Hello,

We sell camera drones online and want a small ducted FPV quadcopter for filming indoors, in the two-inch propeller class. We expect to sell 12,000 a year. Most returns in this class are for broken guards, lost batteries and scratched lenses, so please start there.

It has to lie in our mailer tray, 150 x 150 x 60 mm, ready to fly. Take-off mass must stay under 250 g, where lighter rules apply to our buyers. We need 0.12 hours of gentle flying on an 11.1 V battery, at an average draw of 70 W, and thrust of at least twice the weight. Rooms may reach 40 °C.

Brushing a flat wall must not bring the propellers into contact with it. The guards must bear a hand's grip of 50 N. The battery must stay on in a 30 g crash (20 N), yet come off by hand; whatever releases it must bear a 50 N thumb. Buyers should change a propeller without tools, pushing with up to 50 N, and a guard with one hand tool. The lens should survive a head-on bump.

You will fit our video set. The transmitter is 30.5 mm square and 8 mm high, with M2 threads on a 25.5 mm square, and draws 1 A. Its USB-C socket must be reachable without undoing screws, by plugs with bodies up to 12.35 x 6.5 mm. The camera body is 13 x 11.6 mm, with a 14 mm lens rim and an M2 hole in each side. The pilot must be able to set its view from level to at least 25 degrees up.

The craft should be visible in a dark hall, and the battery should show its charge.

We aim for a factory cost of 95 euros without the video set. How and where you make it is up to you.

Regards,
Product manager

# The design

**Four rotors and a body in 150 mm**

The tray sets the layout. A two-inch propeller is 50.8 mm across, and I give it a 54 mm bore, so the tips have 1.6 mm all round. The guard's outer flats stand 31 mm from each motor axis, with lamp lenses 0.8 mm proud of them.

The obvious body is a straight box between the left and right ducts. A 33 mm flight board with two 1 mm walls needs 35 mm there, and the width becomes 35 + 54 + 2 x 31.8 = 152.6 mm. That misses the tray. Moving the ducts in to 72 mm between the motors leaves slack in the tray, but puts the board's corners 25 mm from the motor axes, inside the bores. So I turn the flight board and the transmitter by 45 degrees and let them fill the diamond between four ducts. The motors then stand 72 mm apart across and 65 mm along, and the craft is 135.6 mm wide.

From the ground up come the belly with the transmitter, the flight board, the deck at 28 mm and the battery on top. Three pouch cells of 25 x 76 x 6.4 mm lie flat in it. A second layer of three would give a longer flight, but it adds 19.2 mm to a craft 52 mm high, and 54 g. Height rules it out, and mass nearly does.

**Rotors that hang**

I can stand the motors on arms with the propellers above, or hang them under pads with the propellers below. I hang them. The struts then lie in the slower intake air, and thrust presses each hub up against the motor bell. A propeller that thrust seats needs no screw: it is pushed onto a knurled 1.5 mm shaft, so that changing it needs no tool.

Hover needs about 0.45 N a rotor, at 27,000 rpm and 2.6 mNm. A 1204 motor is rated at 4 mNm and peaks at 7, so it runs direct, without a reducer. At 6,200 rpm a volt it gives about 1.5 mNm an ampere. At 7 mNm it makes 1.2 N at 44,000 rpm, which takes 7.1 V of the 11.1 for back EMF. Two 1.5 x 4 x 2 mm ball bearings carry each shaft.

The cells allow 18 A (20C on 900 mAh). I limit the whole draw to 17 A: 3.9 A for each motor, 1 A for video and 0.3 A for the rest. Taking battery current as motor current, which is cautious, thrust at that limit is about 4 x 1.2 x 3.9/4.5 = 4.2 N.

The propellers are moulded polycarbonate with blades 1.1 mm thick over most of their length, so that they fill reliably. At 48,000 rpm a blade of 0.2 g, centred 14 mm out, pulls 71 N on a root of about 4.8 mm². That is some 15 MPa, against a yield of about 60 MPa for polycarbonate. Bending by thrust, the notch at the hub and fatigue come on top, and must be worked out before release. Thinner blades would fly longer.

**Frame and guards**

A carbon plate frame with bolted ducts is light and needs little tooling, but each craft then carries cut plates, spacers and assembly time. At 12,000 a year and 95 euros I prefer moulds. Deck, camera hood, latch tower, eight struts and four motor pads are one moulding in PA6-GF30. Slides form the camera pivots and the spring's pocket. The struts are 4.5 mm wide and open along the top; the inner ones carry the motor wires in a groove underneath.

The guards break first, so they are separate, one for each side, also in PA6-GF30. Each is a channel, open below, with 0.9 mm walls and ribs across it. The blade tips turn 18 to 20 mm above the ground, while the guard's rim is at 18.5 mm. So the guard is a bumper and not a full shroud: I count on no extra thrust from it, and fingers can still reach in from above and below. Ducts in this class are usually open, and grilles could use up the 0.4 N or so of thrust to spare over twice the weight. So each guard is printed in white on the level rim above its outer flats: "Keep fingers out" at the front duct, and "Battery off first" at the rear one. The rim is about 2.6 mm wide there, and takes letters 1.8 mm high. The manual opens with the warning in full: keep fingers out, and take the battery off before touching a propeller. A flat wall, upright or leaning from the rim to the motor pad, stays clear of the blades.

Six M2 screws from below clamp belly, tail skid and guards to inserts in the frame. Belly and tail skid are unfilled PA6. Four equal lenses, four equal lamp boards and two equal waist covers serve both sides.

**Air for the transmitter**

The transmitter can turn up to 11 W into heat. A closed belly with a thick heat sink costs mass, and the propellers already move air. I put the transmitter on a stamped aluminium plate, 0.8 mm thick, 1.7 mm above a grille. Slots in the belly's walls open toward three ducts. The fourth wall has a soft TPU door over the transmitter's USB-C socket. The price is that the plate does little in still air: I estimate that video must be switched off when the craft stands for more than about a minute. So the flight board is to do this by itself, 30 s after the motors stop or the battery goes on, and to switch video on again as soon as the motors turn. The unit takes some seconds to start, so the manual has the pilot let the motors idle and wait for the picture before taking off. The 30 s are half the time I estimate, and a test at 40 °C must confirm it before release. The radio receiver is separate, so the pilot keeps the link meanwhile.

**Holding battery and camera**

A strap would hold the battery cheaply, but straps get lost or are left loose. Here the battery's nose goes under a tongue on the hood, and its tail is pressed down until a latch clicks. In a 30 g crash the 68.5 g battery pulls with 20 N, a little over half of it at the latch. The tooth's seat is square to the line from the pivot pin, so a pull does not turn the latch. The spring pushes with about 4.2 N when shut (1.2 N/mm x 3.5 mm). Tray and lid are flame-retardant polycarbonate. Light strips on the lid blink the charge when a pin, pushed through a hole in the lid, presses a switch.

The camera sits on four silicone dampers in a cradle that tilts between two screws, with ribs in the hood as stops at 0 and 30 degrees. Set screws in its side holes stand 0.5 mm free in the cradle and take over when the lens is pushed.

**Leads, assembly and repair**

Motors, hood parts and flight board go into the upturned frame, then the guards with their lamps. The leads of belly and tail skid lie in loops, so both can hang while they are plugged in. The propellers go on once the body is closed.

To change a guard, the buyer undoes the six screws with one 1.3 mm hex key, lowers belly and tail skid, and unplugs the lamps by fingernail. Connectors at the guards would be quicker to reach, but would add parts and cost.

**Check against the brief**

- Tray: met. 135.6 mm wide, about 136 mm long and 52 mm high; 139 mm long with the latch held open.
- Mass under 250 g: met. The specification is 178 g; my tally of the pieces is nearer 191 g, to be weighed.
- Thrust of twice the weight: to be tested. I reckon on 4.2 N against 1.9 N, at 191 g.
- 0.12 hours at 70 W and 11.1 V: to be tested. That takes 8.4 Wh of 10.0 Wh, but the thick blades may raise the draw.
- 40 °C: to be tested. I estimate the flight board at 52 to 80 °C in hover, against 85 °C for its parts. A whole battery flown at the current limit could take it well past that. So a thermistor beside the speed controllers, which isn't in the model yet, is to have the board lower its current limit, from 17 A at 80 °C to 10 A at 85 °C and no further. That costs thrust in long hard flying, but 10 A leaves 2.2 A for each motor, or about 4 x 1.2 x 2.2/4.5 = 2.3 N against 1.9 N of weight, which is enough to land. Held at 10 A, against 6.3 A in gentle flying, the board can still warm past 85 °C. So from 82 °C it also shows "Land now" in the pilot's picture. The test must show that the limit falls in time, and that the warning leaves time to land.
- Flat wall: met. The blade tips lie 5.6 mm inside the guard's flats.
- Guard grip, propeller push and thumb on the latch, 50 N each, and the battery at 20 N: to be tested.
- Battery off by hand: met. The latch opens against less than 8 N of spring.
- Propeller by hand: to be tested. It needs no tool, but the force to push it on and pull it off the knurl is not known.
- Guard with one tool: met, though it takes six screws.
- Lens bump: not met yet. With the camera level, two ribs stand 0.9 mm ahead of the glass. At 30 degrees the metal rim touches about 0.2 mm before the ribs. In forward flight it is worse: with the craft 20 degrees nose down and the camera raised as much, the glass leads hood and ribs by about 1 mm and strikes first. This stays open: the ribs must reach further forward beside the glass, or the glass needs a replaceable cover.
- Camera view: met, 0 to 30 degrees.
- Video set and its USB-C: met. The door's opening passes the plug with about 0.5 mm above it.
- Visibility and charge display: provided, brightness to be tested.
- Cost: not costed, so the 95 euros aren't shown. Moulds, bought parts and assembly must be added up before tooling is ordered. The one-piece frame, the shared lenses and covers, the stamped plate and the screwless propellers help to keep the cost down.

The current limit is only 1 A under what the cells bear, and it depends on firmware that is still to be written. So do the switching off of video at a standstill and the lower limit for a hot board, with its warning. All three must work before release. The model shows neither firmware nor the print on the guards.

design.py (build123d, millimetres) builds the pieces and their assembly, and ends with product, the parts list, where each made piece names the folder of its shop programs. Its other words: bodies: what moves as one, the first standing still; joins: how the copies of a body hold; joints: a tree, each at 0 in the pose drawn; after: joints that move first; holds_by: the pair that keeps a setting, or hand, or load; stops: copies that meet at the end of a range; followers: pushed along until they touch; springs: their two ends; cables: drawn only; order: each copy with the way it comes from, and how far; show: about six seconds of the product at work; yearly: how many are made in a year; spec: the ratings, loads, sizes and flows of such a product; drives: what moves each axis; tools: tool points with their payload; balances: it walks, flies, swims or balances. Part 1 of 3:

FILE: design.py
"""Two-inch ducted camera quadcopter. The nose points to -y, and the craft's own left is +x."""
import functools
import math

from build123d import *


# ---- Rotor pattern and levels
ROTOR_X, ROTOR_Y = 36, 32.5
DUCT_R = 27
WALL = 1.0
DRAFT = 0.6
GAP = 0.1  # between mouldings that butt
PLAY = 0.3  # between mouldings that pass each other
PRESS, PLUG_PRESS, SOFT_PRESS = 0.01, 0.04, 0.2  # interference of a steel shaft in its reamed hole, of a plug, and of a soft piece
KNURL_H, KNURL_W, KNURL_COUNT = 0.04, 0.12, 12  # straight knurl that bites into plastic
SEAM_Z = 18.5  # the frame lies above it; guards, belly and tail skid below
DECK_Z = 28
SIDES = (1, -1)
CORNERS = ((1, -1), (-1, -1), (-1, 1), (1, 1))  # front left, front right, rear right, rear left

# ---- Screws
M2, M2_CLEAR, M2_PITCH = 2, 2.2, 0.4
HEAD_D, HEAD_H, HEAD_KEY = 3.5, 1.3, 1.3  # ISO 7380 button head M2
INSERT_D, INSERT_L, INSERT_HOLE = 3, 3, 3.8  # brass heat-set insert M2
BOSS_D = 5.6
SHOULDER_D, SHOULDER_HEAD = 2.5, 4.5  # shoulder screw M2
SMALL_L, SMALL_PILOT, SMALL_CLEAR, SMALL_BOSS = 4, 1.1, 1.5, 2.8  # thread-forming screw 1.4
NOSE_SCREW, WAIST_SCREW, TAIL_SCREW = (13.9, -55.5), (33.4, 0), (11.2, 56.8)
SERVICE_SCREWS = [(side * x, y) for x, y in (NOSE_SCREW, WAIST_SCREW, TAIL_SCREW) for side in SIDES]
LEDGE_Z, LEDGE_TOP = 11.8, 13  # the six service screws clamp a ledge and a guard's lug to the frame

# ---- Frame: deck and waist
SEAT_X = 14.5  # half width of the pack's seat
FRAME_WALL = 1.2
HOOD_REAR_Y = -38.5
TAIL_Y, TAIL_X, TAIL_END_X, TAIL_CORNER_Y = 68, 15.6, 8.3, 58
DECK_PLAN = [(SEAT_X, HOOD_REAR_Y - WALL), (SEAT_X, 44), (TAIL_X, 46), (TAIL_X, TAIL_CORNER_Y), (TAIL_END_X, TAIL_Y)]
WAIST_END = ROTOR_X - GAP
HORN_TOP, HORN_BEND, HORN_END = (15.3, 32.5), (24, 25.6), (37.4, 20.7)  # x, z of the curve over the waist
WAIST_SEAM = [(WAIST_END, 4.4), (HORN_END[0], 2.3)]  # the guard meets the frame round the foot of the fitting
DUCT_LIP = 0.6  # chamfer round the ducts' mouths
HORN_HALF = 13
HORN_ROOM = [(15.6, 30.2), (23, 24.4), (30, 21.4)]
FITTING_ROOT, FITTING_TIP, FITTING_BROW, FITTING_HEEL = (22, 2.1, 27.4), (25.4, 0.6, 27.5), (35.6, 2.5, 23.6), (WAIST_END + 0.2, 4.3, 21)
FITTING_FACETS = [((22, 0, 27.4), FITTING_ROOT, FITTING_TIP), ((25.4, 0, 27.5), FITTING_TIP, FITTING_BROW), (FITTING_ROOT, FITTING_TIP, (24.1, 4.3, 25.9)),
                  ((28.2, 2.5, 26.4), FITTING_BROW, FITTING_HEEL), ((35.6, 0, 23.6), FITTING_BROW, (HORN_END[0], 0, 21)), (FITTING_BROW, FITTING_HEEL, (HORN_END[0], 2.1, 21))]
FITTING_POCKET, FITTING_FLOOR = [(31.2, -1.2), (36.2, -1.6), (36.2, 1.6), (31.2, 1.2)], 23.4
STATUS_HOLE, STATUS_D = (19.6, 7.5), 1.2
DECK_PANEL, PANEL_RELIEF = [(6.5, 24), (10, 27.5), (10, 47), (6.5, 50.5)], 0.15  # shallow panel in the deck
SHELF_X, SHELF_ROOT, LIP_Z = 15.5, 9, 33.4
REAR_LIP = [(35.5, DECK_Z - FRAME_WALL), (35.5, 29), (39, LIP_Z), (45, LIP_Z), (52, DECK_Z), (52, DECK_Z - FRAME_WALL)]
FRONT_LIP = [(-39.5, DECK_Z - FRAME_WALL), (-39.5, LIP_Z), (-38.5, LIP_Z), (-35, 29), (-35, DECK_Z - FRAME_WALL)]

# ---- Frame: motor pads and struts
PAD_R, PAD_Z, PAD_TOP, PAD_FLOOR, PAD_CORNER = 8.2, 32.3, 36.3, 35, 1.2
PAD_ANGLE = 48  # from +x to the outer screw of the rear left pad
MOTOR_PCD = 9
PAD_SLOT = (-4.8, -3, -0.45, 0.45)
CLIP_ROOM_D, CLIP_ROOM_H = 4.4, 1
PAD_WEB = [(-6, 2), (-9.9, 2.8), (-7.7, -5.4), (-5, -5)]
STRUT_W, STRUT_WALL = 4.5, 0.95
OUTER_START, OUTER_ANGLE = (-6, 2.8), 157.5  # from the rear left motor
# Struts, each as top and bottom line: distance along it, z
INNER_STRUT = ([(6, PAD_TOP), (14.5, PAD_TOP), (26.5, 30.9), (28, 30.9), (31.5, LIP_Z)], [(6, PAD_Z), (11, PAD_Z), (27, 22.5), (31.5, 22.5)])
FRONT_STRUT = ([(-1, PAD_TOP), (4.5, PAD_TOP), (16, 30.5), (17, 30.5), (20, LIP_Z), (23, LIP_Z)], [(-1, PAD_Z), (1.5, PAD_Z), (20, 22.8), (23, 22.8)])
REAR_STRUT = ([(-1, PAD_TOP), (5, PAD_TOP), (11.5, LIP_Z), (23, LIP_Z)], [(-1, PAD_Z), (2.5, PAD_Z), (15.5, 27), (23, 24)])
OUTER_CHANNEL = (1.5, 15)  # from, to
INNER_CHANNEL, INNER_RIB_END = (7.8, 26.3), 16
LEAD_GROOVE, LEAD_END = 1.7, 29.5  # depth under the inner strut, and its end inside the duct wall
LEAD_D, LEAD_PINCHES = 0.7, (13, 24.5)  # ribs in the groove pinch the three wires, clear of the blades

# ---- Frame: hood
HOOD_TOP, NOSE_Y, NOSE_X = 40.4, -64.2, 9.5  # hood and chin share the front face and the cheeks, which run back from it at 45 degrees
CHEEK_X = 16.4
CHEEK_Y, KNEE_Y, KNEE_Z = NOSE_Y + CHEEK_X - NOSE_X, NOSE_Y + 0.2, 29.2
CHEEK_SEAM = ((NOSE_X, NOSE_Y, SEAM_Z), (CHEEK_X, CHEEK_Y, SEAM_Z))
CHEEK_FACET = (*CHEEK_SEAM, (NOSE_X, KNEE_Y, KNEE_Z))
HOOD_FACETS = [((0, -40, HOOD_TOP), (6.8, -40, HOOD_TOP), (0, -52, HOOD_TOP)), ((11.2, -40, SEAM_Z), (11.2, -60, SEAM_Z), (10.9, -40, 36.5)),
               ((6.8, -40, HOOD_TOP), (6.8, -52, HOOD_TOP), (10.9, -40, 36.5)), ((0, -52.3, HOOD_TOP), (6.8, -52.3, HOOD_TOP), (0, -59.2, 37.2)),
               ((0, -59.2, 37.2), (8, -59.2, 37.2), (0, KNEE_Y, KNEE_Z)), ((0, KNEE_Y, KNEE_Z), (8, KNEE_Y, KNEE_Z), (0, NOSE_Y, SEAM_Z)),
               CHEEK_FACET, ((NOSE_X, KNEE_Y, KNEE_Z), (NOSE_X + 1.5, KNEE_Y + 1.5, KNEE_Z), (9.4, -59.2, 37.2)),
               ((0, HOOD_REAR_Y, SEAM_Z), (8, HOOD_REAR_Y, SEAM_Z), (0, -38.8, HOOD_TOP))]
WINDOW_PLAN = [(8.3, -70), (8.3, -59.8), (4, -56.3)]
BUTTRESS_PLAN = [(10.4, NOSE_Y), (CHEEK_X, NOSE_Y), (CHEEK_X, -42.6), (10.4, -42.6)]
BUTTRESS_TOP = ((11, NOSE_Y, 28.4), (11, -43, 28.4), (CHEEK_X, NOSE_Y, 23.2))
PIVOT_NOTCH = [(1.7, 24.4), (6.4, 29.4)]  # half width and z of the notch round the tilt screw
CHEEK_ROOM = [(9, -58.4), (9, -62.8), (13.4, -58.4)]
LENS_RIB_T, LENS_RIB = 1.1, [(NOSE_Y + 0.4, 26.2), (-65.8, 23.6), (-65.9, SEAM_Z), (-65.8, 15.8), (-63, 13.4), (-63, 15)]
PIVOT_Y, PIVOT_Z, TILT = -55, 27.5, 30
PIVOT_BOSS_D, PIVOT_BOSS_X, CRADLE_X = 4.6, 13.2, 9.7
STOP_X, STOP_T, STOP_ROOT, RAISED_STOP, LEVEL_STOP = 8.7, 1.2, 37.3, 1.4, 4.8  # ribs that end the tilt, and how far behind the axis they begin
BUTTON_Y, BUTTON_W, BUTTON_R, BUTTON_PLAY, BUTTON_TRAVEL = -45.6, 8, 2, 0.25, 0.25
TONGUE_X, TONGUE_Z, TONGUE_CORNER = 4.9, 40.1, 1.6
TONGUE_SIDE = [(-40.8, TONGUE_Z), (-40.8, 41.4), (-36.1, 41.4), (-35.6, 41), (-35.6, TONGUE_Z)]
TONGUE_RIB, TONGUE_RIB_X = [(-40.8, 41.2), (-39.8, 42), (-37.2, 42), (-36.3, 41.2)], 2
CONTACT_WAY_X, CONTACT_WAY_Y = 5.2, -35.3  # opening for the pack's connector

# ---- Frame: tail tower and latch
TOWER_Y, TOWER_T, TOWER_TOP, TOWER_X, WELL_X, WELL_Z = 61, 1.5, 39, 8.2, 6.2, 20.9
TOWER_SIDE = [(TOWER_Y, 27), (TOWER_Y + 0.15, TOWER_TOP), (62.7, TOWER_TOP), (66.3, 36), (TAIL_Y + 0.2, 31), (TAIL_Y + 0.2, 27)]
TAIL_FACETS = [((TOWER_X, TAIL_Y, 31.5), (TOWER_X, 60, 29.4), (TAIL_X, TAIL_CORNER_Y, 24.5))]
TAIL_NOTCH, TAIL_NOTCH_X, SHOULDER_Y = [(52, DECK_Z), (57, 24.5), (TOWER_Y, 24.5), (TOWER_Y, 34), (52, 34)], 11.5, 58.8
TAIL_ROOM_Z = 23.3
DECK_ROOM = [(16.5, -44), (16.5, 30), (14.2, 48), (14.2, 51.5), (10.5, 53), (10.5, 60)]
SHOULDER_ROOM = [(10.4, 59), (10.4, 59.9), (12.8, 59.9), (7.9, 66.6)]
WEDGE_X, WEDGE_T, WEDGE_SIDE = 4.8, 1.2, [(55.8, 27.5), (57.3, 32.2), (61.5, 35.7), (61.5, 27.5)]
PIN_Y, PIN_Z, PIN_D, PIN_L, PIN_KNURL = 64.5, 33.6, 1.5, 16, 1.6
LATCH_X, LATCH_RIB, LATCH_SWING, LATCH_EDGE = 5.9, 1.3, 18, 0.5
LATCH_Y, LATCH_T = 67.3, 1.2
HOOK_Y, THROAT_Y, HOOK_Z, TOOTH_Z, HEAD_Z = 56.8, 62.2, 42.1, 41.1, 43.7
LATCH_BACK = [(LATCH_Y, HOOK_Z), (LATCH_Y, 26.2), (69.2, 23.9), (69.2, 22.4), (67.9, 22.4), (LATCH_Y - LATCH_T, 25.2), (LATCH_Y - LATCH_T, HOOK_Z)]
# The tooth and its seat in the pack lie square to the line from the pin, so that a pull can't open the latch
LATCH_TOOTH, TOOTH_SEAT = [(58.2, HOOK_Z), (57, TOOTH_Z), (HOOK_Y, TOOTH_Z)], [(58.2, HOOK_Z - GAP), (56.9, TOOTH_Z - 0.2), (56.3, TOOTH_Z - 0.2)]
LATCH_HEAD = [*LATCH_TOOTH, (HOOK_Y, HEAD_Z), (60.5, HEAD_Z + 0.3), (LATCH_Y - LATCH_T, 42.8), (LATCH_Y, HOOK_Z), (LATCH_Y, TOOTH_Z - 0.2), (THROAT_Y, TOOTH_Z - GAP), (THROAT_Y, HOOK_Z)]
LATCH_CREST, CREST_W, CREST_TOP_W = [(HOOK_Y, HEAD_Z), (59.9, 46.2), (61.1, 46.2), (66.6, 42.8), (66.6, HOOK_Z + 0.3), (HOOK_Y + 1, HOOK_Z + 0.3)], 2, 1.2
LIP_SIDE = [(65.8, 42.4), (68.5, 44.6), (69.2, 44.6), (69.5, 43.9), (LATCH_Y, 41.4), (66.3, 41.4)]
LIP_PLAN = [(LATCH_X, 65), (LATCH_X, 67.5), (3.3, 69.6)]
LATCH_HEEL_Z, LATCH_TOE_Z = 25.2, 36
SPRING_Z, SPRING_D, SPRING_WIRE, SPRING_COILS, SPRING_FREE = 25, 3.8, 0.45, 9, 12.2  # 3.5 N at the latch's foot shut, 6.3 N open
SPRING_FRONT, SPRING_REAR, SPRING_POCKET, PEG_D, PEG_L = 57.4, LATCH_Y - LATCH_T, 4.2, 2.6, 1

# ---- Guards
GUARD_Z, GUARD_WALL, GUARD_FLAT, GUARD_CORNER, GUARD_DRAFT, GUARD_EDGE = 11, 0.9, 31, 13.2, 1.5, 0.5
GUARD_WAIST_X, GUARD_R = 52.3, 3
GUARD_RISE = [(ROTOR_X, 21), (43, 19.3), (51.3, SEAM_Z)]
LUG_D, WAIST_NECK, BRACE_ANGLE, CROOK_L, CROOK_Z = 4.2, 2.4, 31, 10, 16.9
COVER_SCREW_X, COVER_Z, COVER_START_X, COVER_REACH, COVER_NOTCH = 44.5, 11.5, 39, 20, (1, 2.6)
LENS_SCREW_X, LENS_SCREW_Y, LENS_EAR_D, LENS_EAR_Z = 64.2, 10.5, 3.6, 11.6
LENS_HALF, LENS_X0, LENS_X1, LENS_Z, LENS_TOP = 7.7, 64, 67.8, 10, 13.4
LENS_SIDE, LENS_CORNER, LENS_EDGE = [(6.2, LENS_Z), (LENS_HALF, GUARD_Z), (7.2, LENS_TOP)], 1.1, 0.9
LAMP_Z = LENS_Z + 1.2
LINTEL_T, LINTEL_HALF = 1.4, 10.2
LAMP_L, LAMP_H, THIN_BOARD = 12, 5.5, 0.8

# ---- Belly
BELLY_Z, BELLY_EDGE, BELLY_END_Y = 2.3, 1.5, 45.5
BELLY_SIDE = [(-69, 18.8), (-53.3, 5.2), (-35.8, 5.2), (-34, 6.8), (-28.4, 6.8), (-22.5, BELLY_Z), (24, BELLY_Z), (33, 10), (BELLY_END_Y, 10)]
BELLY_FRONT = [(30, 0), (31.2, LEDGE_Z), (WAIST_END + 2 * WALL, LEDGE_Z), (WAIST_END + 2 * WALL, 32)]
CHIN_Y, CHIN_Z = NOSE_Y + 0.1, 12.4
CHIN_FACETS = [((0, NOSE_Y, SEAM_Z), (NOSE_X, NOSE_Y, SEAM_Z), (0, CHIN_Y, CHIN_Z)), (*CHEEK_SEAM, (NOSE_X, CHIN_Y, CHIN_Z)),
               ((NOSE_X, CHIN_Y, 16.8), (14.6, -59, 12.6), (6.8, CHIN_Y, 14.6))]
CHIN_NOTCH_X, CHIN_NOTCH_Y = 11.5, -58
CHIN_WINDOW = [(4.2, 17), (6.7, SEAM_Z + 1)]
SKID_FACETS = [((0, CHIN_Y, CHIN_Z), (4, CHIN_Y, CHIN_Z), (0, -51.1, 0)), ((0, -51.1, 0), (2.6, -51.1, 0), (0, -46, 0)),
               ((0, -46, 0), (2.6, -46, 0), (0, -35.5, 5.2)), ((4.4, CHIN_Y, CHIN_Z), (6.3, -53.3, 5.2), (4.4, -53.3, 2.1)),
               ((6.3, -53.3, 5.2), (6.3, -40, 5.2), (2.6, -48, 0)), CHIN_FACETS[0]]
CHIN_SLOT_Y, CHIN_SLOT = -60.6, (7.4, 2.2)
SCOOP_PLAN = [(2, -27), (4.7, -20.8)]
STEP_PANEL = (-7.4, 7.4, -33, -29.4)  # shallow panel behind the skid
FOOT_X, FOOT_L, FOOT_W = 27.9, 4.7, 10
STACK_PITCH = 25.5  # M2 square of video unit and flight board, turned 45 degrees
STACK_HOLES = [(STACK_PITCH / math.sqrt(2) * x, STACK_PITCH / math.sqrt(2) * y) for x, y in ((1, 0), (0, 1), (-1, 0), (0, -1))]
GRILLE_WINDOW = [(4, 14.2), (4, 8.8), (8.8, 4), (14.2, 4)]
GRILLE_CROSS, GRILLE_RELIEF, PLAQUE = [(1.4, 14.4), (1.4, 7), (4, 7), (7, 4), (7, 1.4), (14.4, 1.4)], 0.2, 9.4
VENT_W, VENT_PITCH, VENT_COUNT, VENT_TOP, VENT_START, WIDE_VENT_W = 1.4, 3.9, 4, 11.2, 17, 2.8
DOOR_W, DOOR_START, DOOR_SHIFT, DOOR_TOP = 24.4, 16.7, 0.5, 11.7  # it passes the 12.35 x 6.5 overmould of a USB Type-C plug
DOOR_CORNER, DOOR_HEEL, DOOR_R = 1.8, 2.4, 1  # chamfers of the upper corners and of those in the floor, and their radius
NAIL_W, NAIL_L, NAIL_DEPTH = 1.1, 7, 0.4
STUB_L, CRUSH_W, CRUSH_AT = 2.5, 0.6, 2  # the door's stub holds by six crush ribs
PEG_W, PEG_H = 1.6, 1.5  # lugs that locate the belly in the frame
AERIAL_D, AERIAL_L = 2.6, 25  # half a wave at 5.8 GHz
AERIALS = [((-0.8, -43, 9.6), -20, (-7, 5)), ((2, 41.5, 14.5), 180, (-2, 7))]  # middle, turn from +y to the lead's end, and places of the saddles

# ---- Tail skid
FIN_FACETS = [((0, 45.8, LEDGE_Z), (4.6, 45.8, LEDGE_Z), (0, 49.2, 0)), ((0, 49.2, 0), (4.6, 49.2, 0), (0, 58.5, 0)),
              ((0, 58.5, 0), (7, 58.5, 0), (0, 67.8, LEDGE_Z)), ((8.5, 48, LEDGE_Z), (8.5, 60, LEDGE_Z), (7.3, 58.5, 0)),
              ((4.6, 45.8, LEDGE_Z), (8.5, 48.8, LEDGE_Z), (4.6, 49.2, 0))]
FIN_GROOVE, FIN_GROOVE_X = [(53.2, -0.2), (57.6, 1.8), (66.4, 10.6), (66.4, -1), (53.2, -1)], 3.4
USB_W, USB_H, USB_L, USB_TONGUE = 8.9, 3.2, 7.3, (6.7, 0.7, 1.5)  # USB Type-C receptacle; width, thickness and set-back of its tongue
USB_Z = SEAM_Z - GAP - USB_H / 2
USB_VENT = (3.6, 2.2)
PORT_BOARD_Z = USB_Z - USB_H / 2 - THIN_BOARD
PORT_BOARD_PLAN, PORT_SCREW = [(8.2, 55), (8.2, 65.2), (7, 66.85)], (6.5, 63.2)

# ---- Pack
PACK_X, PACK_FRONT, PACK_REAR, PACK_SEAM, PACK_TOP = 14.4, -38, 59.7, 41.8, 51.6
PACK_WALL, PACK_DRAFT, PACK_R = 1.2, 1, 2
PACK_LEDGE = PACK_SEAM + PACK_WALL
CELL_Z = DECK_Z + PACK_WALL
FRONT_CORNER, REAR_CORNER, LID_EDGE = 1.6, 2.3, 0.9
PACK_PLAN = [(PACK_X - FRONT_CORNER, PACK_FRONT), (PACK_X, PACK_FRONT + FRONT_CORNER), (PACK_X, PACK_REAR - REAR_CORNER), (PACK_X - REAR_CORNER, PACK_REAR)]
TRAY_FACETS = [((13.3, 0, DECK_Z), (13.3, 9, DECK_Z), (14.2, 0, 28.9)), ((0, -36.3, DECK_Z), (9, -36.3, DECK_Z), (0, -37.8, 29.5)), ((0, 57.3, DECK_Z), (9, 57.3, DECK_Z), (0, 59.5, 31))]
LID_FACETS = [((13.2, 0, PACK_TOP), (13.2, 9, PACK_TOP), (13.2 + LID_EDGE, 0, PACK_TOP - LID_EDGE)), ((0, -34.4, PACK_TOP), (9, -34.4, PACK_TOP), (0, PACK_FRONT, 47.8)),
              ((13.2, 57.7, PACK_TOP), (11.5, 59.4, PACK_TOP), (13.2 + LID_EDGE, 57.7, PACK_TOP - LID_EDGE))]
LID_ROOM_X = 13
FRONT_RECESS_X, FRONT_RECESS_Y, REAR_RECESS_X, REAR_RECESS_Y = 5.2, -35.1, 7, 56.4
RECESS_LEAD = 0.8  # lead-in for the tongue
TONGUE_BEAD = (-37.7, -36.2)  # a land on the front ledge that leaves the pack 0.1 of play under the tongue
REAR_LEDGE_Y, REAR_LEDGE_Z = 58.8, 39.6  # the end and the underside of the ledge that the latch holds
PACK_RAMP = [(54, 27), (REAR_LEDGE_Y - 0.1, 34.7), (REAR_LEDGE_Y + 0.1, 46), (64, 46), (64, 27)]  # pushes the latch aside as the pack goes down, and then lies on the wedges
LID_CORNER = [(10.2, -42), (10.2, -32.2), (18, -25), (18, -42)]
PACK_SCREW = (12.3, -34.8)
REAR_SCREW, REAR_SEAT_Z, REAR_BORE = (10.4, 55), 36, 3.3  # two more screws close the pack from below
RIB_COUNT, RIB_PITCH, RIB_W, RIB_H, RIB_FROM, RIB_TO = 9, 1.5, 1.15, 0.3, -30.6, 54.6
LABEL_Y, LABEL_L = 14.2, 30  # the light strips, steps and flutes lie evenly about the label
PINHOLE_Y, PINHOLE_D = -32.7, 1.4  # over the switch of the light strips
STRIP_PLAN, STRIP_T, STRIP_R = [(7.8, 14.9), (11.7, 11.3), (11.7, 9), (10.5, 7.9)], 1.1, 0.5
LED_STRIP, LED_X, KEEL_H = (2, 20, 0.8), 9.15, 0.4  # each LED strip lies in a slot of the lid, under the keel of its light strip
PANEL_PLAN, PANEL_DEPTH = [(8, -11.9), (8, -30.4), (11.8, -26.8), (11.8, -15.4)], 0.4
SIDE_PANEL = [(-25.8, 54), (-25.8, 43.5), (-23.8, 41.5), (-10.1, 41.5), (-8, 43.6), (8, 43.6), (10.1, 41.5), (53.8, 41.5), (55.8, 43.5), (55.8, 54)]
SIDE_PANEL_FRONT = [(14.05, PACK_SEAM), (13.9, 52), (16, 52), (16, PACK_SEAM)]
FLUTE_AT, FLUTE_L, FLUTE_FRONT = 25.2, 7.8, [(14.3, 44), (13.7, 44.7), (13.6, 50), (12.3, 51.3), (12.3, 52), (15, 52), (15, 44)]
FLUTE_PLAN = [(12, FLUTE_L / 2 - 0.3), (13.65, FLUTE_L / 2 - 0.3), (15, FLUTE_L / 2 + 1.4)]
STEP_Z, STEP_END = PACK_TOP - 0.7, FLUTE_AT + FLUTE_PLAN[0][1]  # the lid steps down along each side, from flute to flute
STEP_PLAN = [(7.7, 23.2), (13.2, STEP_END), (15, STEP_END)]
STEP_FRONT = [(7, STEP_Z), (13.5, STEP_Z), (14.5, STEP_Z - 1), (16, STEP_Z - 1), (16, 54), (7, 54)]
FLUTE_BACKING = [(12.65, PACK_SEAM), (13.5, PACK_SEAM), (13.4, 49.6), (12.3, 50.7), (10.9, 50.7), (12.55, 49)]
THUMB_PAD, THUMB_PAD_L = [(13.6, 32.8), (15.1, 32.8), (15.2, 40.8), (PACK_X, PACK_SEAM), (13.6, PACK_SEAM)], 16
FOAM_W, FOAM_L = 12, 52
CELL, CELL_Y, FOAM_T, FOAM_R = (25, 76, 6.4), 13.5, 3, 2  # three pouches of 900 mAh; the lid squeezes their foam to 2
CELL_TOP, CELL_FRONT = CELL_Z + 3 * CELL[2], CELL_Y - CELL[1] / 2
BEAD_D, BEAD_L, BEAD_X, BEAD_Z = 1.6, 4, -1.7, CELL_Z + 1.5 * CELL[2]  # thermistor on the middle cell's end, where nothing swells against it
CONTACT_X, CONTACT_Z, CONTACT_PITCH, CONTACT_POLES, CONTACT_PIN, CONTACT_ROWS = 4.9, 33.6, 2.5, 4, 1.1, 1.5  # two pads each for plus and minus, with two pins on each pad
POWER_PAD, PAD_RECESS, PAD_RECESS_H = (2, 3), 1.5, 4  # the power pads lie sunk between ribs, in recesses that clear the pins as the pack tips
BALANCE_PAD, BALANCE_Z, BALANCE_BORE, BALANCE_DEPTH = (2, 1.6), 37, 1.1, 4  # the two balance contacts, for the charging adapter, lie deep in sockets
PACK_NOTCH_Z, CONTACT_TOP = 31.8, 38.5
PACK_BOARD_Y, PACK_BOARD_Z, PACK_BOARD_PLAN = -32.3, CELL_Z, [(12.5, 0), (12.5, 11.5), (8.4, 11.5), (8.4, 20)]
SLOT_X, SLOT_TOP = 11, 37  # ribs that hold the pack board
PACK_WIRES = [(8, 9.4), (-6.7, 2.1), (3.9, 10.9), (1.7, 10.9)]  # plus, minus and the two balance taps on the pack board
BEAD_WIRES, LIGHT_WIRES = [(-4.4, 18.7), (-3.1, 18.7)], [(-7.2, 18.7), (-5.8, 18.7)]

# ---- Motor 1204 and propeller, from the pad's underside down
MOTOR_BASE_T, MOTOR_BASE_R, MOTOR_TUBE_D, MOTOR_TUBE_L = 2.3, 6.8, 5, 8.6
STATOR_D, STATOR_H, STATOR_AT, TEETH, COIL = 12, 4, 4, 9, (2.6, 2.1, 6)
BELL_D, BELL_FROM, BELL_RING, BELL_TO, SPOKES, MAGNETS = 15.6, 4.3, 9.1, 10.8, 6, 12
SHAFT_D, SHAFT_END = 1.5, 15.4
BEARING_D, BEARING_W, BEARING_AT = 4, 2, (1, 6.6)  # 681X, 1.5 x 4 x 2
HUB_D, HUB_H, HUB_BORE, BLADES = 7, 5, SHAFT_D - PRESS, 3
HUB_Z = PAD_Z - BELL_TO - HUB_H
# Blade of 2 inch pitch: radius; leading end, trailing end and rise of its camber line; greatest thickness
BLADE_T = 1.1  # polycarbonate needs a wall of 1 to fill
BLADE = [(2.5, 1.5, -1.5, 2.2, 1.3), (6, 2.8, -3.2, 3.1, 1.2), (10, 3.7, -4.8, 3.6, BLADE_T), (14, 3.7, -5.1, 3.6, BLADE_T), (19, 3.2, -4.4, 3, BLADE_T), (23, 2.7, -3.6, 2.1, BLADE_T),
         (25.2, 2.2, -3, 1.6, BLADE_T)]
BLADE_CAMBER, BLADE_ANGLE, BLADE_EDGE = 0.02, 182, 0.3
AEROFOIL = [(0, 0), (0.06, 0.65), (0.3, 1), (0.7, 0.9), (0.92, 0.62), (1, 0)]  # share of the chord, and of the thickness beyond that of the edges

# ---- Camera, about its tilt axis, looking along -y
CRADLE_W, CRADLE_T, CRADLE_BORE, CRADLE_BACK, CRADLE_TAIL, CRADLE_BOSS = 17.2, 1.2, 14.4, -2, 7.1, 5
HORN_X, HORN_Z = (8.4, 9.4), 6  # horns that meet the hood's ribs at full tilt
LIMIT_Y, LIMIT_X, LIMIT_L, LIMIT_PLAY = 4.6, 9, 5, 0.5  # set screws in the camera's side holes stand free in the cradle, and take a push on the lens
DAMPER_AT, DAMPER_D, DAMPER_NECK, DAMPER_HEAD = 6.4, 2.8, 1.6, 1.6
CAMERA_W, CAMERA_H, CAMERA_L, CAMERA_EAR, CAMERA_HOLE = 13, 11.6, 9.5, 1, 3.2
BARREL_D, RIM_D, RIM_FROM, RIM_TO, GLASS_D, GLASS_RISE = 11.4, 14, -5.8, -9, 12, 1

# ---- Electronics
SPREADER_Z, SPREADER_T, VIDEO_W, PAD_T, SHIELD_W, SHIELD_Z = 5, 0.8, 30.5, 0.5, 21, 0.4  # the shield squeezes the thermal pad
VIDEO_Z, VIDEO_POST, VIDEO_H, VIDEO_PORT = SPREADER_Z + SPREADER_T, 6.4, 8, (16.2, 2.1)
FLIGHT_W, FLIGHT_T, FLIGHT_Z, FLIGHT_CORNER = 33, 1.2, 21.3, 2.4
GROMMET_D, GROMMET_WAIST, GROMMET_T = 4.6, 3.5, 0.9  # each flange as its shoulder screw squeezes it
SHOULDER_L = FLIGHT_T + 2 * GROMMET_T
TAB_HALF, FRONT_TAB, REAR_TAB = 7, 33.5, 34.5  # the flight board reaches into nose and tail
SOCKET_L, SOCKET_H, SOCKET_WALL, PLUG_OUT, SOCKET_MOUTH, SOCKET_LEAD = 4, 2.6, 0.4, 0.8, 16, 0.25
SOCKET_KINDS = {"Motor": (3, 2), "Video": (6, 1), "Port": (4, 1), "Lamp": (2, 1), "Receiver": (4, 1)}  # poles, pitch
# Under the flight board: the way that each lead leaves, its place along that edge, and the socket's reach from the middle
SOCKETS = {kind: [(way, place, SOCKET_MOUTH) for way, place in places] for kind, places in
           {"Motor": [(270, 4.1), (180, -4.1), (90, 4.1), (0, -4.1)], "Video": [(0, 5.2)], "Port": [(90, -5.2)], "Lamp": [(270, -3.2), (180, 3.2)]}.items()}
SOCKETS["Receiver"] = [(45, 0, REAR_TAB - 0.5)]
# XT30 pair under the front tab: section, pitch, the socket's length and depth, and its pins behind the mouth; the plug's body and solder cups
XT30_W, XT30_H, XT30_PITCH, XT30_L, XT30_DEPTH, XT30_PINS, XT30_BODY, XT30_CUP, XT30_WALL = 10.2, 5.2, 5, 9, 6, 13.1, 4, 2.4, 0.5
POWER_MOUTH, POWER_Z = 35, FLIGHT_Z - XT30_H / 2
CAPACITOR_D, CAPACITOR_L, CAPACITOR_X, CAPACITOR_Y, CAPACITOR_LEG, CAPACITOR_PITCH = 6.3, 11, -1.1, 25.6, 5.7, 2.5  # it lies across under the rear tab
BEEPER_W, BEEPER_H, BEEPER_Y = 5, 2.5, 31  # on the rear tab; it leaves the board 1.8 to float under the deck
RECEIVER, RECEIVER_Y = (11, 16, 3), 47.5  # taped under the deck
CAMERA_PLUG, CAMERA_SOCKET, CAMERA_PLUG_AT = (3, 8, 1.4), (2, 6.4, 0.8), (-12.9, -6)  # the plug caps its socket on the video unit's upper board
SWITCH_BOARD_Z, SWITCH_BOARD_X, SWITCH_BOARD_Y = 35.3, 8.6, (-51, -40.1)
SWITCH_SCREW, SWITCH_WIRE = (6.4, -48.6), (6.8, -41.7)
SWITCH_BODY, SWITCH_H = (2.5, 3, 1.2), 1.6
BUTTON_Z, BUTTON_TOP = SWITCH_BOARD_Z + THIN_BOARD + SWITCH_H, 41.2


# ======== Sketches and stock shapes ========

def outline(points, plane=Plane.XY, radius=0, grow=0):
    """A polygon on a plane, with rounded corners, or grown all round."""
    with BuildSketch(plane) as sketch:
        Polygon(*points, align=None)
        if radius:
            fillet(sketch.vertices(), radius)
        if grow:
            offset(amount=grow, kind=Kind.INTERSECTION)
    return sketch.sketch


def whole(half):
    """A symmetric outline from its +x half."""
    return [*half, *((-x, y) for x, y in reversed(half))]


def upright(points, z0, z1, radius=0, grow=0, taper=0):
    """A plan, extruded from z0 to z1; it narrows toward z1."""
    with BuildPart() as prism:
        face = outline(points, Plane.XY.offset(z0), radius, grow).face()
        extrude(face if face.normal_at().Z * (z1 - z0) > 0 else -face, abs(z1 - z0), taper=taper)
    return prism.part


def across(points, x0, x1, grow=0):
    """A side outline (y, z), extruded from x0 to x1."""
    with BuildPart() as prism:
        extrude(outline(points, Plane.YZ.offset(x0), grow=grow), x1 - x0, dir=(1, 0, 0))
    return prism.part


def along(points, y0, y1, grow=0):
    """A front outline (x, z), extruded from y0 to y1."""
    with BuildPart() as prism:
        extrude(outline(points, Plane.XZ.offset(-y0), grow=grow), y1 - y0, dir=(0, 1, 0))
    return prism.part


def block(x0, x1, y0, y1, z0, z1):
    return Solid.make_box(x1 - x0, y1 - y0, z1 - z0, Plane((x0, y0, z0)))


def post(x, y, d, z0, z1, taper=0):
    """A round boss or hole from z0 to z1, of diameter d at z1; it widens toward z0."""
    plane, h = Plane((x, y, z0), z_dir=(0, 0, z1 - z0)), abs(z1 - z0)
    return Solid.make_cone(d / 2 + h * math.tan(math.radians(taper)), d / 2, h, plane) if taper else Solid.make_cylinder(d / 2, h, plane)


def rod(start, way, d, length):
    return Solid.make_cylinder(d / 2, length, Plane(start, z_dir=way))


def knurl(d, z0, z1):
    """Straight ridges on a shaft along z."""
    with BuildPart() as ridges:
        with BuildSketch(Plane.XY.offset(z0)), PolarLocations(d / 2, KNURL_COUNT):
            Rectangle(2 * KNURL_H, KNURL_W)
        extrude(amount=z1 - z0)
    return ridges.part


def pair(shape):
    return [shape, shape.mirror(Plane.YZ)]


def pairs(shapes):
    return [side for shape in shapes for side in pair(shape)]


def rectangle(x0, x1, y0, y1):
    return [(x0, y0), (x1, y0), (x1, y1), (x0, y1)]


def rib(x0, x1, y0, y1, z0, z1):
    """A block with its root at z0, drafted toward z1."""
    return upright(rectangle(x0, x1, y0, y1), z0, z1, taper=DRAFT)


def faceted(stock, facets, wall=0):
    """Stock, trimmed round its middle by flat facets of three corners each, mirrored on the -x side; with a wall, the room inside them."""
    box = stock.bounding_box()
    inside = box.center()
    with BuildPart() as body:
        add(stock)
        for facet in facets:
            for side in SIDES if box.min.X < 0 else (1,):
                a, b, c = (Vector(side * x, y, z) for x, y, z in facet)
                normal = (b - a).cross(c - a).normalized()
                normal *= math.copysign(1, normal.dot(a - inside))
                if side > 0 or abs(normal.X) > 1e-6:
                    split(bisect_by=Plane(a - normal * wall, z_dir=normal), keep=Keep.BOTTOM)
    return body.part


def ducts(section, corners=CORNERS):
    """The bores round the propellers, revolved from a line of radius and z."""
    with BuildPart() as bore:
        revolve(outline([(0, section[0][1]), *section, (0, section[-1][1])], Plane.XZ), Axis.Z)
    return [Pos(sx * ROTOR_X, sy * ROTOR_Y) * Rot(0, 0, 90 * sy) * bore.part for sx, sy in corners]


def lean(height, angle=DRAFT):
    return height * math.tan(math.radians(angle))


def height(line, s):
    """z of a broken line at s."""
    (s0, z0), (s1, z1) = next((a, b) for a, b in zip(line, line[1:]) if s <= b[0])
    return z0 + (z1 - z0) * (s - s0) / (s1 - s0)


def stretch(line, s0, s1, lift=0):
    """The part of a broken line from s0 to s1, lifted."""
    return [(s, height(line, s) + lift) for s in (s0, *(s for s, _ in line if s0 < s < s1), s1)]


# ======== Frame ========

def frame_ducts(wall=0, top=45):
    return ducts([(DUCT_R + wall - lean(1), SEAM_Z - 1), (DUCT_R + wall + lean(top - SEAM_Z), top)])


def strut_places():
    """Lines and place of the left side's four struts; each runs along its own +x toward the body."""
    places = []
    for sy, outer in ((-1, FRONT_STRUT), (1, REAR_STRUT)):
        places.append((INNER_STRUT, Pos(ROTOR_X, sy * ROTOR_Y) * Rot(0, 0, sy * (PAD_ANGLE + 180))))
        places.append((outer, Pos(ROTOR_X + OUTER_START[0], sy * (ROTOR_Y + OUTER_START[1])) * Rot(0, 0, sy * OUTER_ANGLE)))
    return places


def pad_place(sx, sy):
    """A pad's own +x points to its outer screw."""
    return Pos(sx * ROTOR_X, sy * ROTOR_Y) * Rot(0, 0, math.degrees(math.atan2(sy * math.sin(math.radians(PAD_ANGLE)), sx * math.cos(math.radians(PAD_ANGLE)))))


def drafted_bar(top, bottom, width, taper):
    """A bar between two lines, with drafted sides; width is measured at the pad's underside."""
    low, high = SEAM_Z - 2, PAD_TOP + 2
    half = lambda z: width / 2 - lean(z - PAD_Z, taper)
    with BuildPart() as bar:
        add(along([*top, *reversed(bottom)], -width, width))
        add(across(whole([(half(low), low), (half(high), high)]), -5, 40), mode=Mode.INTERSECT)
    return bar.part


def strut_hollows(lines):
    """The open channel along a strut's back; under an inner strut also the groove and notch for the motor's lead."""
    top, bottom = lines
    inner, width = lines is INNER_STRUT, STRUT_W - 2 * STRUT_WALL
    start, end = INNER_CHANNEL if inner else OUTER_CHANNEL
    floor = stretch(bottom, start, end, 1.3 + LEAD_GROOVE * inner)
    hollows = [drafted_bar([(start, PAD_TOP + 1), (end, PAD_TOP + 1)], floor, width, -DRAFT)]
    if inner:
        hollows[0] -= drafted_bar(stretch(top, start - 1, INNER_RIB_END, -0.2), stretch(bottom, start - 1, INNER_RIB_END), 0.9, 0)
        roof = stretch(bottom, 6.5, LEAD_END, LEAD_GROOVE)
        grip = (3 * LEAD_D - SOFT_PRESS) / 2
        pinches = [block(s - 0.6, s + 0.6, y, y + STRUT_W, SEAM_Z - 2, PAD_TOP) for s in LEAD_PINCHES for y in (grip, -grip - STRUT_W)]
        hollows.append(drafted_bar(roof, [(6.5, SEAM_Z - 1), (LEAD_END, SEAM_Z - 1)], width, DRAFT) - pinches)
    return hollows


@functools.cache
def motor_pad():
    with BuildPart() as pad:
        with BuildSketch(Plane.XY.offset(PAD_Z)):
            RegularPolygon(PAD_R, 6)
        extrude(amount=PAD_TOP - PAD_Z, taper=1)
        fillet([edge for edge in pad.edges() if PAD_Z + 1 < edge.center().Z < PAD_TOP - 1], PAD_CORNER)
    return pad.part


@functools.cache
def pad_hollows():
    """Recess for the screw heads, screw holes, and room for the shaft's clip."""
    with BuildPart() as hollows:
        with BuildSketch(Plane.XY.offset(PAD_FLOOR)) as hexagon:
            RegularPolygon(PAD_R - 1.15, 6)
            fillet(hexagon.vertices(), PAD_CORNER)
        extrude(amount=PAD_TOP)
        with Locations((0, 0, PAD_FLOOR - 1)), PolarLocations(MOTOR_PCD / 2, 3):
            Cylinder(M2_CLEAR / 2, 4)
        add(block(*PAD_SLOT, PAD_FLOOR - 0.8, PAD_TOP))
        add(post(0, 0, CLIP_ROOM_D, PAD_Z - 1, PAD_Z + CLIP_ROOM_H))
    return hollows.part

@functools.cache
def frame_room(wall=WALL):
    """The room under deck, waist and hood."""
    more, low = WALL - wall, SEAM_Z - 1
    with BuildPart() as room:
        add(upright(whole([(SEAT_X, -44), *DECK_PLAN[1:]]), low, TAIL_ROOM_Z + more, grow=more - FRAME_WALL, taper=DRAFT))
        add(faceted(upright(whole([(CHEEK_X, NOSE_SCREW[1] + 1.7), (CHEEK_X, -40)]), low, TAIL_ROOM_Z + more, grow=-wall, taper=DRAFT), [BUTTRESS_TOP], wall))
        add(pair(upright(CHEEK_ROOM, low, TAIL_ROOM_Z + more, grow=more, taper=DRAFT)))
        add(upright(whole(DECK_ROOM), low, DECK_Z - FRAME_WALL + more, grow=more, taper=DRAFT))
        add(upright(whole(SHOULDER_ROOM), low, DECK_Z - FRAME_WALL + more, grow=more, taper=DRAFT) & faceted(block(-20, 20, 50, 70, low, 34), TAIL_FACETS, wall))
        add(pair(along([(HORN_ROOM[0][0] - more, low), *((x - more * (x < 20), z + more) for x, z in HORN_ROOM), (HORN_ROOM[-1][0], low)], -HORN_HALF + wall, HORN_HALF - wall)))
        add(faceted(block(-15, 15, -70, -30, low, 45), HOOD_FACETS, FRAME_WALL - more))
        well_wall = FRAME_WALL + GAP - more
        add(rib(-WELL_X - well_wall, WELL_X + well_wall, TOWER_Y + more, TAIL_Y + 1, DECK_Z, WELL_Z - well_wall), mode=Mode.SUBTRACT)
        add(frame_ducts(FRAME_WALL - more), mode=Mode.SUBTRACT)
    return room.part


def duct_rims(part, low):
    """The edges round the mouths of the left ducts, from z = low up."""
    on_bore = lambda spot: spot.Z > low - GAP and abs(math.hypot(spot.X - ROTOR_X, abs(spot.Y) - ROTOR_Y) - DUCT_R) < 0.2
    return [edge for edge in part.edges() if all(on_bore(edge @ t) for t in (0, 0.5, 1)) and abs((edge % 0.5).Z) < 0.9]


def waist_reach(z0, z1, grow=0):
    """The frame's share of the left waist."""
    seam = [(WAIST_END, HORN_HALF + 1), *WAIST_SEAM]
    return upright([(0, HORN_HALF + 1), *seam, *((x, -y) for x, y in reversed(seam)), (0, -HORN_HALF - 1)], z0, z1, grow=grow)


def waist_horn():
    """The left waist sweeps down between its ducts to the guard, with an arrow-shaped fitting over its screw."""
    with BuildPart() as horn:
        with BuildSketch(Plane.XZ):
            with BuildLine():
                ThreePointArc(HORN_TOP, HORN_BEND, HORN_END)
                Polyline(HORN_END, (HORN_END[0], SEAM_Z), (SEAT_X - 1, SEAM_Z), (SEAT_X - 1, DECK_Z), (SEAT_X, DECK_Z), (SEAT_X, HORN_TOP[1]), HORN_TOP)
            make_face()
        extrude(amount=HORN_HALF, both=True)
        add(frame_ducts(), mode=Mode.SUBTRACT)
        chamfer(duct_rims(horn.part, HORN_END[1]), DUCT_LIP)
        fitting = faceted(block(20, HORN_END[0], 0, 4.5, 20, 28), FITTING_FACETS)
        add(fitting + fitting.mirror(Plane.XZ))
        add(waist_reach(SEAM_Z - 1, PAD_TOP), mode=Mode.INTERSECT)
    return horn.part


def cheek_buttress():
    """The left cheek runs on flush from the hood's corner to the guard, and is notched round the tilt screw."""
    with BuildPart() as buttress:
        add(faceted(upright(BUTTRESS_PLAN, SEAM_Z, KNEE_Z, taper=DRAFT), [CHEEK_FACET, BUTTRESS_TOP]))
        with BuildSketch(Plane.YZ.offset(CHEEK_X + 1)), Locations((PIVOT_Y, 0)):
            Polygon(*whole(PIVOT_NOTCH), align=None)
        extrude(amount=NOSE_X - CHEEK_X - 1, taper=DRAFT, mode=Mode.SUBTRACT)
    return buttress.part


def lens_ribs(end):
    """Two ribs that guard the lens, from the seam up the hood or down the chin."""
    return pair(across(LENS_RIB, 0, CHEEK_X) & rib(NOSE_X - LENS_RIB_T, NOSE_X, NOSE_Y - 5, NOSE_Y + 5, SEAM_Z, end))


@functools.cache
def frame_body():
    """Deck, tail with its latch tower, waist horns, and the buttresses beside the hood."""
    with BuildPart() as body:
        add(upright(whole(DECK_PLAN), SEAM_Z, TOWER_TOP, taper=DRAFT))
        tower = across(TOWER_SIDE, -TOWER_X - 1, TOWER_X + 1) & along(whole([(TOWER_X, 26), (TOWER_X - lean(14), 40)]), TOWER_Y - 1, 70)
        shoulders = faceted(block(-20, 20, SHOULDER_Y, 70, SEAM_Z - 1, 34), TAIL_FACETS) - block(-TOWER_X + 1, TOWER_X - 1, 0, TOWER_Y + 1, DECK_Z, 40)
        add(block(-20, 20, -50, SHOULDER_Y, SEAM_Z - 1, DECK_Z) - pair(across(TAIL_NOTCH, TAIL_NOTCH_X, 21)) + shoulders + tower, mode=Mode.INTERSECT)
        add([*pair(waist_horn()), block(-ROTOR_X / 2, ROTOR_X / 2, -ROTOR_X / 2, ROTOR_X / 2, SEAM_Z, DECK_Z), *pair(cheek_buttress())])
        add(frame_ducts(), mode=Mode.SUBTRACT)
    return body.part


def well_front(z):
    """y of the wall in front of the latch."""
    return TOWER_Y + TOWER_T - lean(z - SPRING_Z)


def camera_window():
    return upright(whole(WINDOW_PLAN), HOOD_TOP + 1, SEAM_Z - 1, grow=lean(HOOD_TOP - PIVOT_Z), taper=DRAFT)


def tilt_stops():
    """Two ribs under the hood's shoulder: the cradle's horn lies flat on the face of the first when raised, its tail under the second when level"""
    level = PIVOT_Z + CRADLE_BOSS / 2 - lean(LEVEL_STOP - CRADLE_BOSS / 2)
    raised = RAISED_STOP - lean(STOP_ROOT - PIVOT_Z - HORN_Z)
    return [rib(STOP_X, CRADLE_X + 0.6, PIVOT_Y + start, PIVOT_Y + start + STOP_T, STOP_ROOT, low) & frame_room(WALL / 2) for start, low in ((raised, level + 0.5), (LEVEL_STOP, level))]


def spring_pocket(length):
    """The latch spring's seat in the tower; it widens aft."""
    return Pos(0, SPRING_FRONT, SPRING_Z) * Rot(-90, 0, 0) * post(0, 0, SPRING_POCKET, length, 0, DRAFT)


@functools.cache
def make_frame():
    """Deck, waist, camera hood, latch tower, eight struts and four motor pads in one moulding."""
    deck_under, stack_z, board_top = DECK_Z - FRAME_WALL, FLIGHT_Z + FLIGHT_T + GROMMET_T, SWITCH_BOARD_Z + THIN_BOARD
    seat, well_x = block(-SEAT_X, SEAT_X, HOOD_REAR_Y, TOWER_Y, DECK_Z, 45), WELL_X + lean(TOWER_TOP + 1 - WELL_Z)
    with BuildPart() as frame:
        add(frame_body())
        # hood, the shelves and lips that flank the pack, and the wedges that guide it home
        add([faceted(block(-15, 15, -70, -30, SEAM_Z, 45), HOOD_FACETS) - frame_ducts(top=deck_under), *lens_ribs(KNEE_Z)])
        flanks = [across(lip, SEAT_X, SHELF_X) + block(SHELF_ROOT, SHELF_X, lip[0][0], lip[-1][0], deck_under, DECK_Z) for lip in (FRONT_LIP, REAR_LIP)]
        flanks[0] += block(SHELF_ROOT, SHELF_X, HOOD_REAR_Y - WALL, HOOD_REAR_Y, deck_under, LIP_Z)
        add(pairs([*flanks, across(WEDGE_SIDE, WEDGE_X - WEDGE_T / 2, WEDGE_X + WEDGE_T / 2)]))
        # struts and motor pads
        add(pairs([place * drafted_bar(*lines, STRUT_W, DRAFT) - seat for lines, place in strut_places()]))
        add([pad_place(sx, sy) * motor_pad() + upright([(sx * (ROTOR_X + x), sy * (ROTOR_Y + y)) for x, y in PAD_WEB], PAD_Z, PAD_FLOOR) for sx, sy in CORNERS])
        # the room inside, the latch's well, and the channels of struts and pads
        add([frame_room(), rib(-well_x, well_x, well_front(TOWER_TOP + 1), TAIL_Y + 2, TOWER_TOP + 1, WELL_Z)], mode=Mode.SUBTRACT)
        add(pairs([place * hollow for lines, place in strut_places() for hollow in strut_hollows(lines)]), mode=Mode.SUBTRACT)
        add([pad_place(*corner) * pad_hollows() for corner in CORNERS], mode=Mode.SUBTRACT)
        # camera window, button hole, connector opening, the pockets over the waist screws, and the deck's panel
        button_hole = upright(rectangle(-BUTTON_W / 2 - BUTTON_PLAY, BUTTON_W / 2 + BUTTON_PLAY, BUTTON_Y - BUTTON_W / 2 - BUTTON_PLAY, BUTTON_Y + BUTTON_W / 2 + BUTTON_PLAY),
                              HOOD_TOP - 2, 45, BUTTON_R + BUTTON_PLAY)
        add([camera_window(), button_hole, block(-CONTACT_WAY_X, CONTACT_WAY_X, HOOD_REAR_Y - 2, CONTACT_WAY_Y, SEAM_Z, SWITCH_BOARD_Z + GAP),
             *pair(upright(FITTING_POCKET, FITTING_FLOOR, DECK_Z)), upright(whole(DECK_PANEL), DECK_Z - PANEL_RELIEF, DECK_Z + 1)], mode=Mode.SUBTRACT)
        # camera pivots, the tongue over the pack's nose, and the boss of the latch spring
        pivot = rod((CRADLE_X + 0.8, PIVOT_Y, PIVOT_Z), (1, 0, 0), PIVOT_BOSS_D, PIVOT_BOSS_X - CRADLE_X - 0.8)
        pivot += block(CRADLE_X + 0.8, PIVOT_BOSS_X - 0.4, PIVOT_Y - 1, PIVOT_Y + 1, 24, PIVOT_Z)
        pivot += [rib(CRADLE_X - lean(36.6 - PIVOT_Z - CRADLE_BOSS / 2 - 1.3), CRADLE_X + 1, PIVOT_Y - 2.6, PIVOT_Y + 2.6, 36.6, PIVOT_Z - 2.5), *tilt_stops()]
        tip = TONGUE_SIDE[-1][0]
        tongue = across(TONGUE_SIDE, -TONGUE_X, TONGUE_X) & upright(whole([(TONGUE_X, -42), (TONGUE_X, tip - TONGUE_CORNER), (TONGUE_X - TONGUE_CORNER - 1, tip + 1)]), HOOD_TOP - 2, 45)
        tongue += pair(across(TONGUE_RIB, TONGUE_RIB_X - 0.6, TONGUE_RIB_X + 0.6))
        boss_r, boss_y = SPRING_POCKET / 2 + WALL, SPRING_FRONT - FRAME_WALL
        boss = rod((0, boss_y, SPRING_Z), (0, 1, 0), 2 * boss_r, TOWER_Y - boss_y + 0.5) & block(-5, 5, 0, TAIL_Y, SEAM_Z, SPRING_Z)
        add([*pair(pivot), tongue, boss + block(-boss_r, boss_r, boss_y, TOWER_Y + 0.5, SPRING_Z, DECK_Z - 0.5)])
        add(spring_pocket(TOWER_Y + 2 * TOWER_T - SPRING_FRONT), mode=Mode.SUBTRACT)
        # bosses of the boards and the tail screws
        bosses = [post(x, y, BOSS_D, 31, stack_z, DRAFT) & frame_room(WALL / 2) for x, y in STACK_HOLES]
        add([*bosses, *pairs([post(*SWITCH_SCREW, SMALL_BOSS, HOOD_TOP - WALL, board_top) & frame_room(WALL / 2), post(*TAIL_SCREW, BOSS_D, DECK_Z, SEAM_Z, DRAFT) & frame_room(WALL / 2)])])
        # holes
        add([*(post(x, y, INSERT_D, stack_z, stack_z + INSERT_L + 0.5) for x, y in STACK_HOLES), *(post(x, y, INSERT_D, SEAM_Z, SEAM_Z + INSERT_HOLE) for x, y in SERVICE_SCREWS),
             *pairs([post(*SWITCH_SCREW, SMALL_PILOT, SWITCH_BOARD_Z, HOOD_TOP - 0.65), post(*WAIST_SCREW, M2_CLEAR, SEAM_Z + INSERT_HOLE, DECK_Z)]),
             post(*STATUS_HOLE, STATUS_D, height(HORN_ROOM, STATUS_HOLE[0]) - 0.8, PAD_Z),
             rod((-TAIL_X, PIVOT_Y, PIVOT_Z), (1, 0, 0), M2_CLEAR, 2 * TAIL_X), rod((-TAIL_X, PIN_Y, PIN_Z), (1, 0, 0), PIN_D, 2 * TAIL_X)], mode=Mode.SUBTRACT)
    return frame.part


def make_latch():
    """Lever with a faceted head that hooks over the pack's rear ledge; pressing its foot, or drawing back its lip, frees the pack."""
    swing, top = math.radians(LATCH_SWING), LATCH_CREST[1][1]
    heel_y = PIN_Y + (well_front(LATCH_HEEL_Z) - PIN_Y + (PIN_Z - LATCH_HEEL_Z) * math.sin(swing)) / math.cos(swing)  # meets the tower at full swing
    toe = [(well_front(z), z) for z in (HOOK_Z + 0.3, LATCH_TOE_Z)]  # lies flat on the tower when shut
    cheek = [*toe, (PIN_Y - 1.8, PIN_Z), (heel_y, LATCH_HEEL_Z), (SPRING_REAR + 0.5, LATCH_HEEL_Z), (SPRING_REAR + 0.5, HOOK_Z + 0.3)]
    middle = whole([(CREST_W / 2, HOOK_Z), (CREST_TOP_W / 2, top)])
    outer = [(LATCH_X - CREST_W, HOOK_Z), (LATCH_X, HOOK_Z), (LATCH_X, top - 1.2), (LATCH_X - LATCH_EDGE, top), (LATCH_X - LATCH_EDGE - CREST_TOP_W + 0.1, top)]
    with BuildPart() as latch:
        add([across(side, -LATCH_X, LATCH_X) for side in (LATCH_BACK, LATCH_HEAD)])
        add(pair(across(cheek, LATCH_X - LATCH_RIB, LATCH_X)))
        # chamfers down the back, and at the corners of the foot
        add(pair(upright([(LATCH_X - LATCH_EDGE - 0.5, LATCH_Y + 0.5), (LATCH_X + 0.5, LATCH_Y - LATCH_EDGE - 0.5), (LATCH_X + 0.5, LATCH_Y + 0.5)], LATCH_BACK[1][1], top)), mode=Mode.SUBTRACT)
        add(pair(upright([(LATCH_X - 2, LATCH_Y + 2.4), (LATCH_X + 0.5, LATCH_Y + 0.1), (LATCH_X + 0.5, LATCH_Y + 2.4)], WELL_Z, PIN_Z)), mode=Mode.SUBTRACT)
        # three tapered crests on the head, and the thumb lip that rises behind them
        crests = across(LATCH_CREST, -LATCH_X, LATCH_X)
        add([crests & along(middle, HOOK_Y - 1, TAIL_Y), *pair(crests & along(outer, HOOK_Y - 1, TAIL_Y))])
        add(across(LIP_SIDE, -LATCH_X, LATCH_X) & upright(whole(LIP_PLAN), TOWER_TOP, PACK_TOP))
        # seat and peg of the spring, in front of the foot
        add(rod((0, SPRING_REAR, SPRING_Z), (0, 1, 0), SPRING_POCKET, 3) & across([(SPRING_REAR, WELL_Z), (LATCH_BACK[3][0], WELL_Z), *LATCH_BACK[2::-1], (SPRING_REAR, HOOK_Z)], -LATCH_X, LATCH_X))
        add(rod((0, SPRING_REAR + 0.5, SPRING_Z), (0, -1, 0), PEG_D, PEG_L + 0.5))
        add(rod((-TOWER_X, PIN_Y, PIN_Z), (1, 0, 0), PIN_D + 0.2, 2 * TOWER_X), mode=Mode.SUBTRACT)
    return latch.part


def make_latch_spring():
    with BuildPart() as spring:
        with BuildSketch():
            Circle(SPRING_D / 2)
            Circle(SPRING_D / 2 - SPRING_WIRE, mode=Mode.SUBTRACT)
        extrude(amount=SPRING_REAR - SPRING_FRONT)
    return spring.part


def make_button():
    """Translucent cap; it rests on the switch, and its flange is trapped under the hood with play."""
    with BuildPart() as button:
        with BuildSketch():
            RectangleRounded(BUTTON_W + 1.4, BUTTON_W + 1.4, BUTTON_R + 0.7)
        extrude(amount=HOOD_TOP - FRAME_WALL - PLAY - BUTTON_Z)
        with BuildSketch():
            RectangleRounded(BUTTON_W, BUTTON_W, BUTTON_R)
        extrude(amount=BUTTON_TOP - BUTTON_Z)
        chamfer(button.edges().group_by(Axis.Z)[-1], 0.5, 0.9)
        with BuildSketch():  # light pocket round the plunger
            RectangleRounded(BUTTON_W - 2.4, BUTTON_W - 2.4, 1)
            Circle(1, mode=Mode.SUBTRACT)
        extrude(amount=BUTTON_TOP - BUTTON_Z - 1.2, mode=Mode.SUBTRACT)
    return button.part


# ======== Guards ========

def guard_ducts(wall):
    """The back of the duct walls, which follows their lips."""
    bore = DUCT_R + wall
    return ducts([(bore, GUARD_Z - 2), (bore + lean(9), SEAM_Z - DUCT_LIP - GAP - wall), (bore + DUCT_LIP, SEAM_Z - wall), (bore + DUCT_LIP + GAP, 23)], CORNERS[::3])


def guard_plan():
    """Two octagons joined by the waist, running on into the body."""
    out_x, out_y, knee = ROTOR_X + GUARD_FLAT, ROTOR_Y + GUARD_FLAT, GUARD_FLAT + GUARD_CORNER
    rear = [(GUARD_WAIST_X, ROTOR_Y - knee + GUARD_WAIST_X - ROTOR_X), (out_x, ROTOR_Y - GUARD_CORNER), (out_x, ROTOR_Y + GUARD_CORNER), (ROTOR_X + GUARD_CORNER, out_y),
            (ROTOR_X - GUARD_CORNER, out_y), (ROTOR_X - knee + TAIL_CORNER_Y - ROTOR_Y, TAIL_CORNER_Y), (5, TAIL_CORNER_Y)]
    return [*((x, -y) for x, y in reversed(rear)), *rear]


def guard_reach(wall=0):
    """Where a guard ends at nose, waist and tail."""
    nose, tail, waist = CHEEK_X + GAP + wall, TAIL_X + GAP + wall, ROTOR_X - 2 * wall
    return upright([(nose, -70), (75, -70), (75, 70), (tail, 70), (tail, 46), (waist, ROTOR_Y), (waist, -ROTOR_Y), (nose, -46)], GUARD_Z - 3, 24)


def guard_rise(wall=0):
    with BuildPart() as rise:
        with BuildSketch(Plane.XZ):
            with BuildLine():
                curve = [(x, z - wall) for x, z in GUARD_RISE]
                ThreePointArc(*curve)
                Polyline(curve[-1], (curve[-1][0] - 1, 15), (ROTOR_X - 1, 15), (ROTOR_X - 1, curve[0][1]), curve[0])
            make_face()
        extrude(amount=HORN_HALF, both=True)
    return rise.part
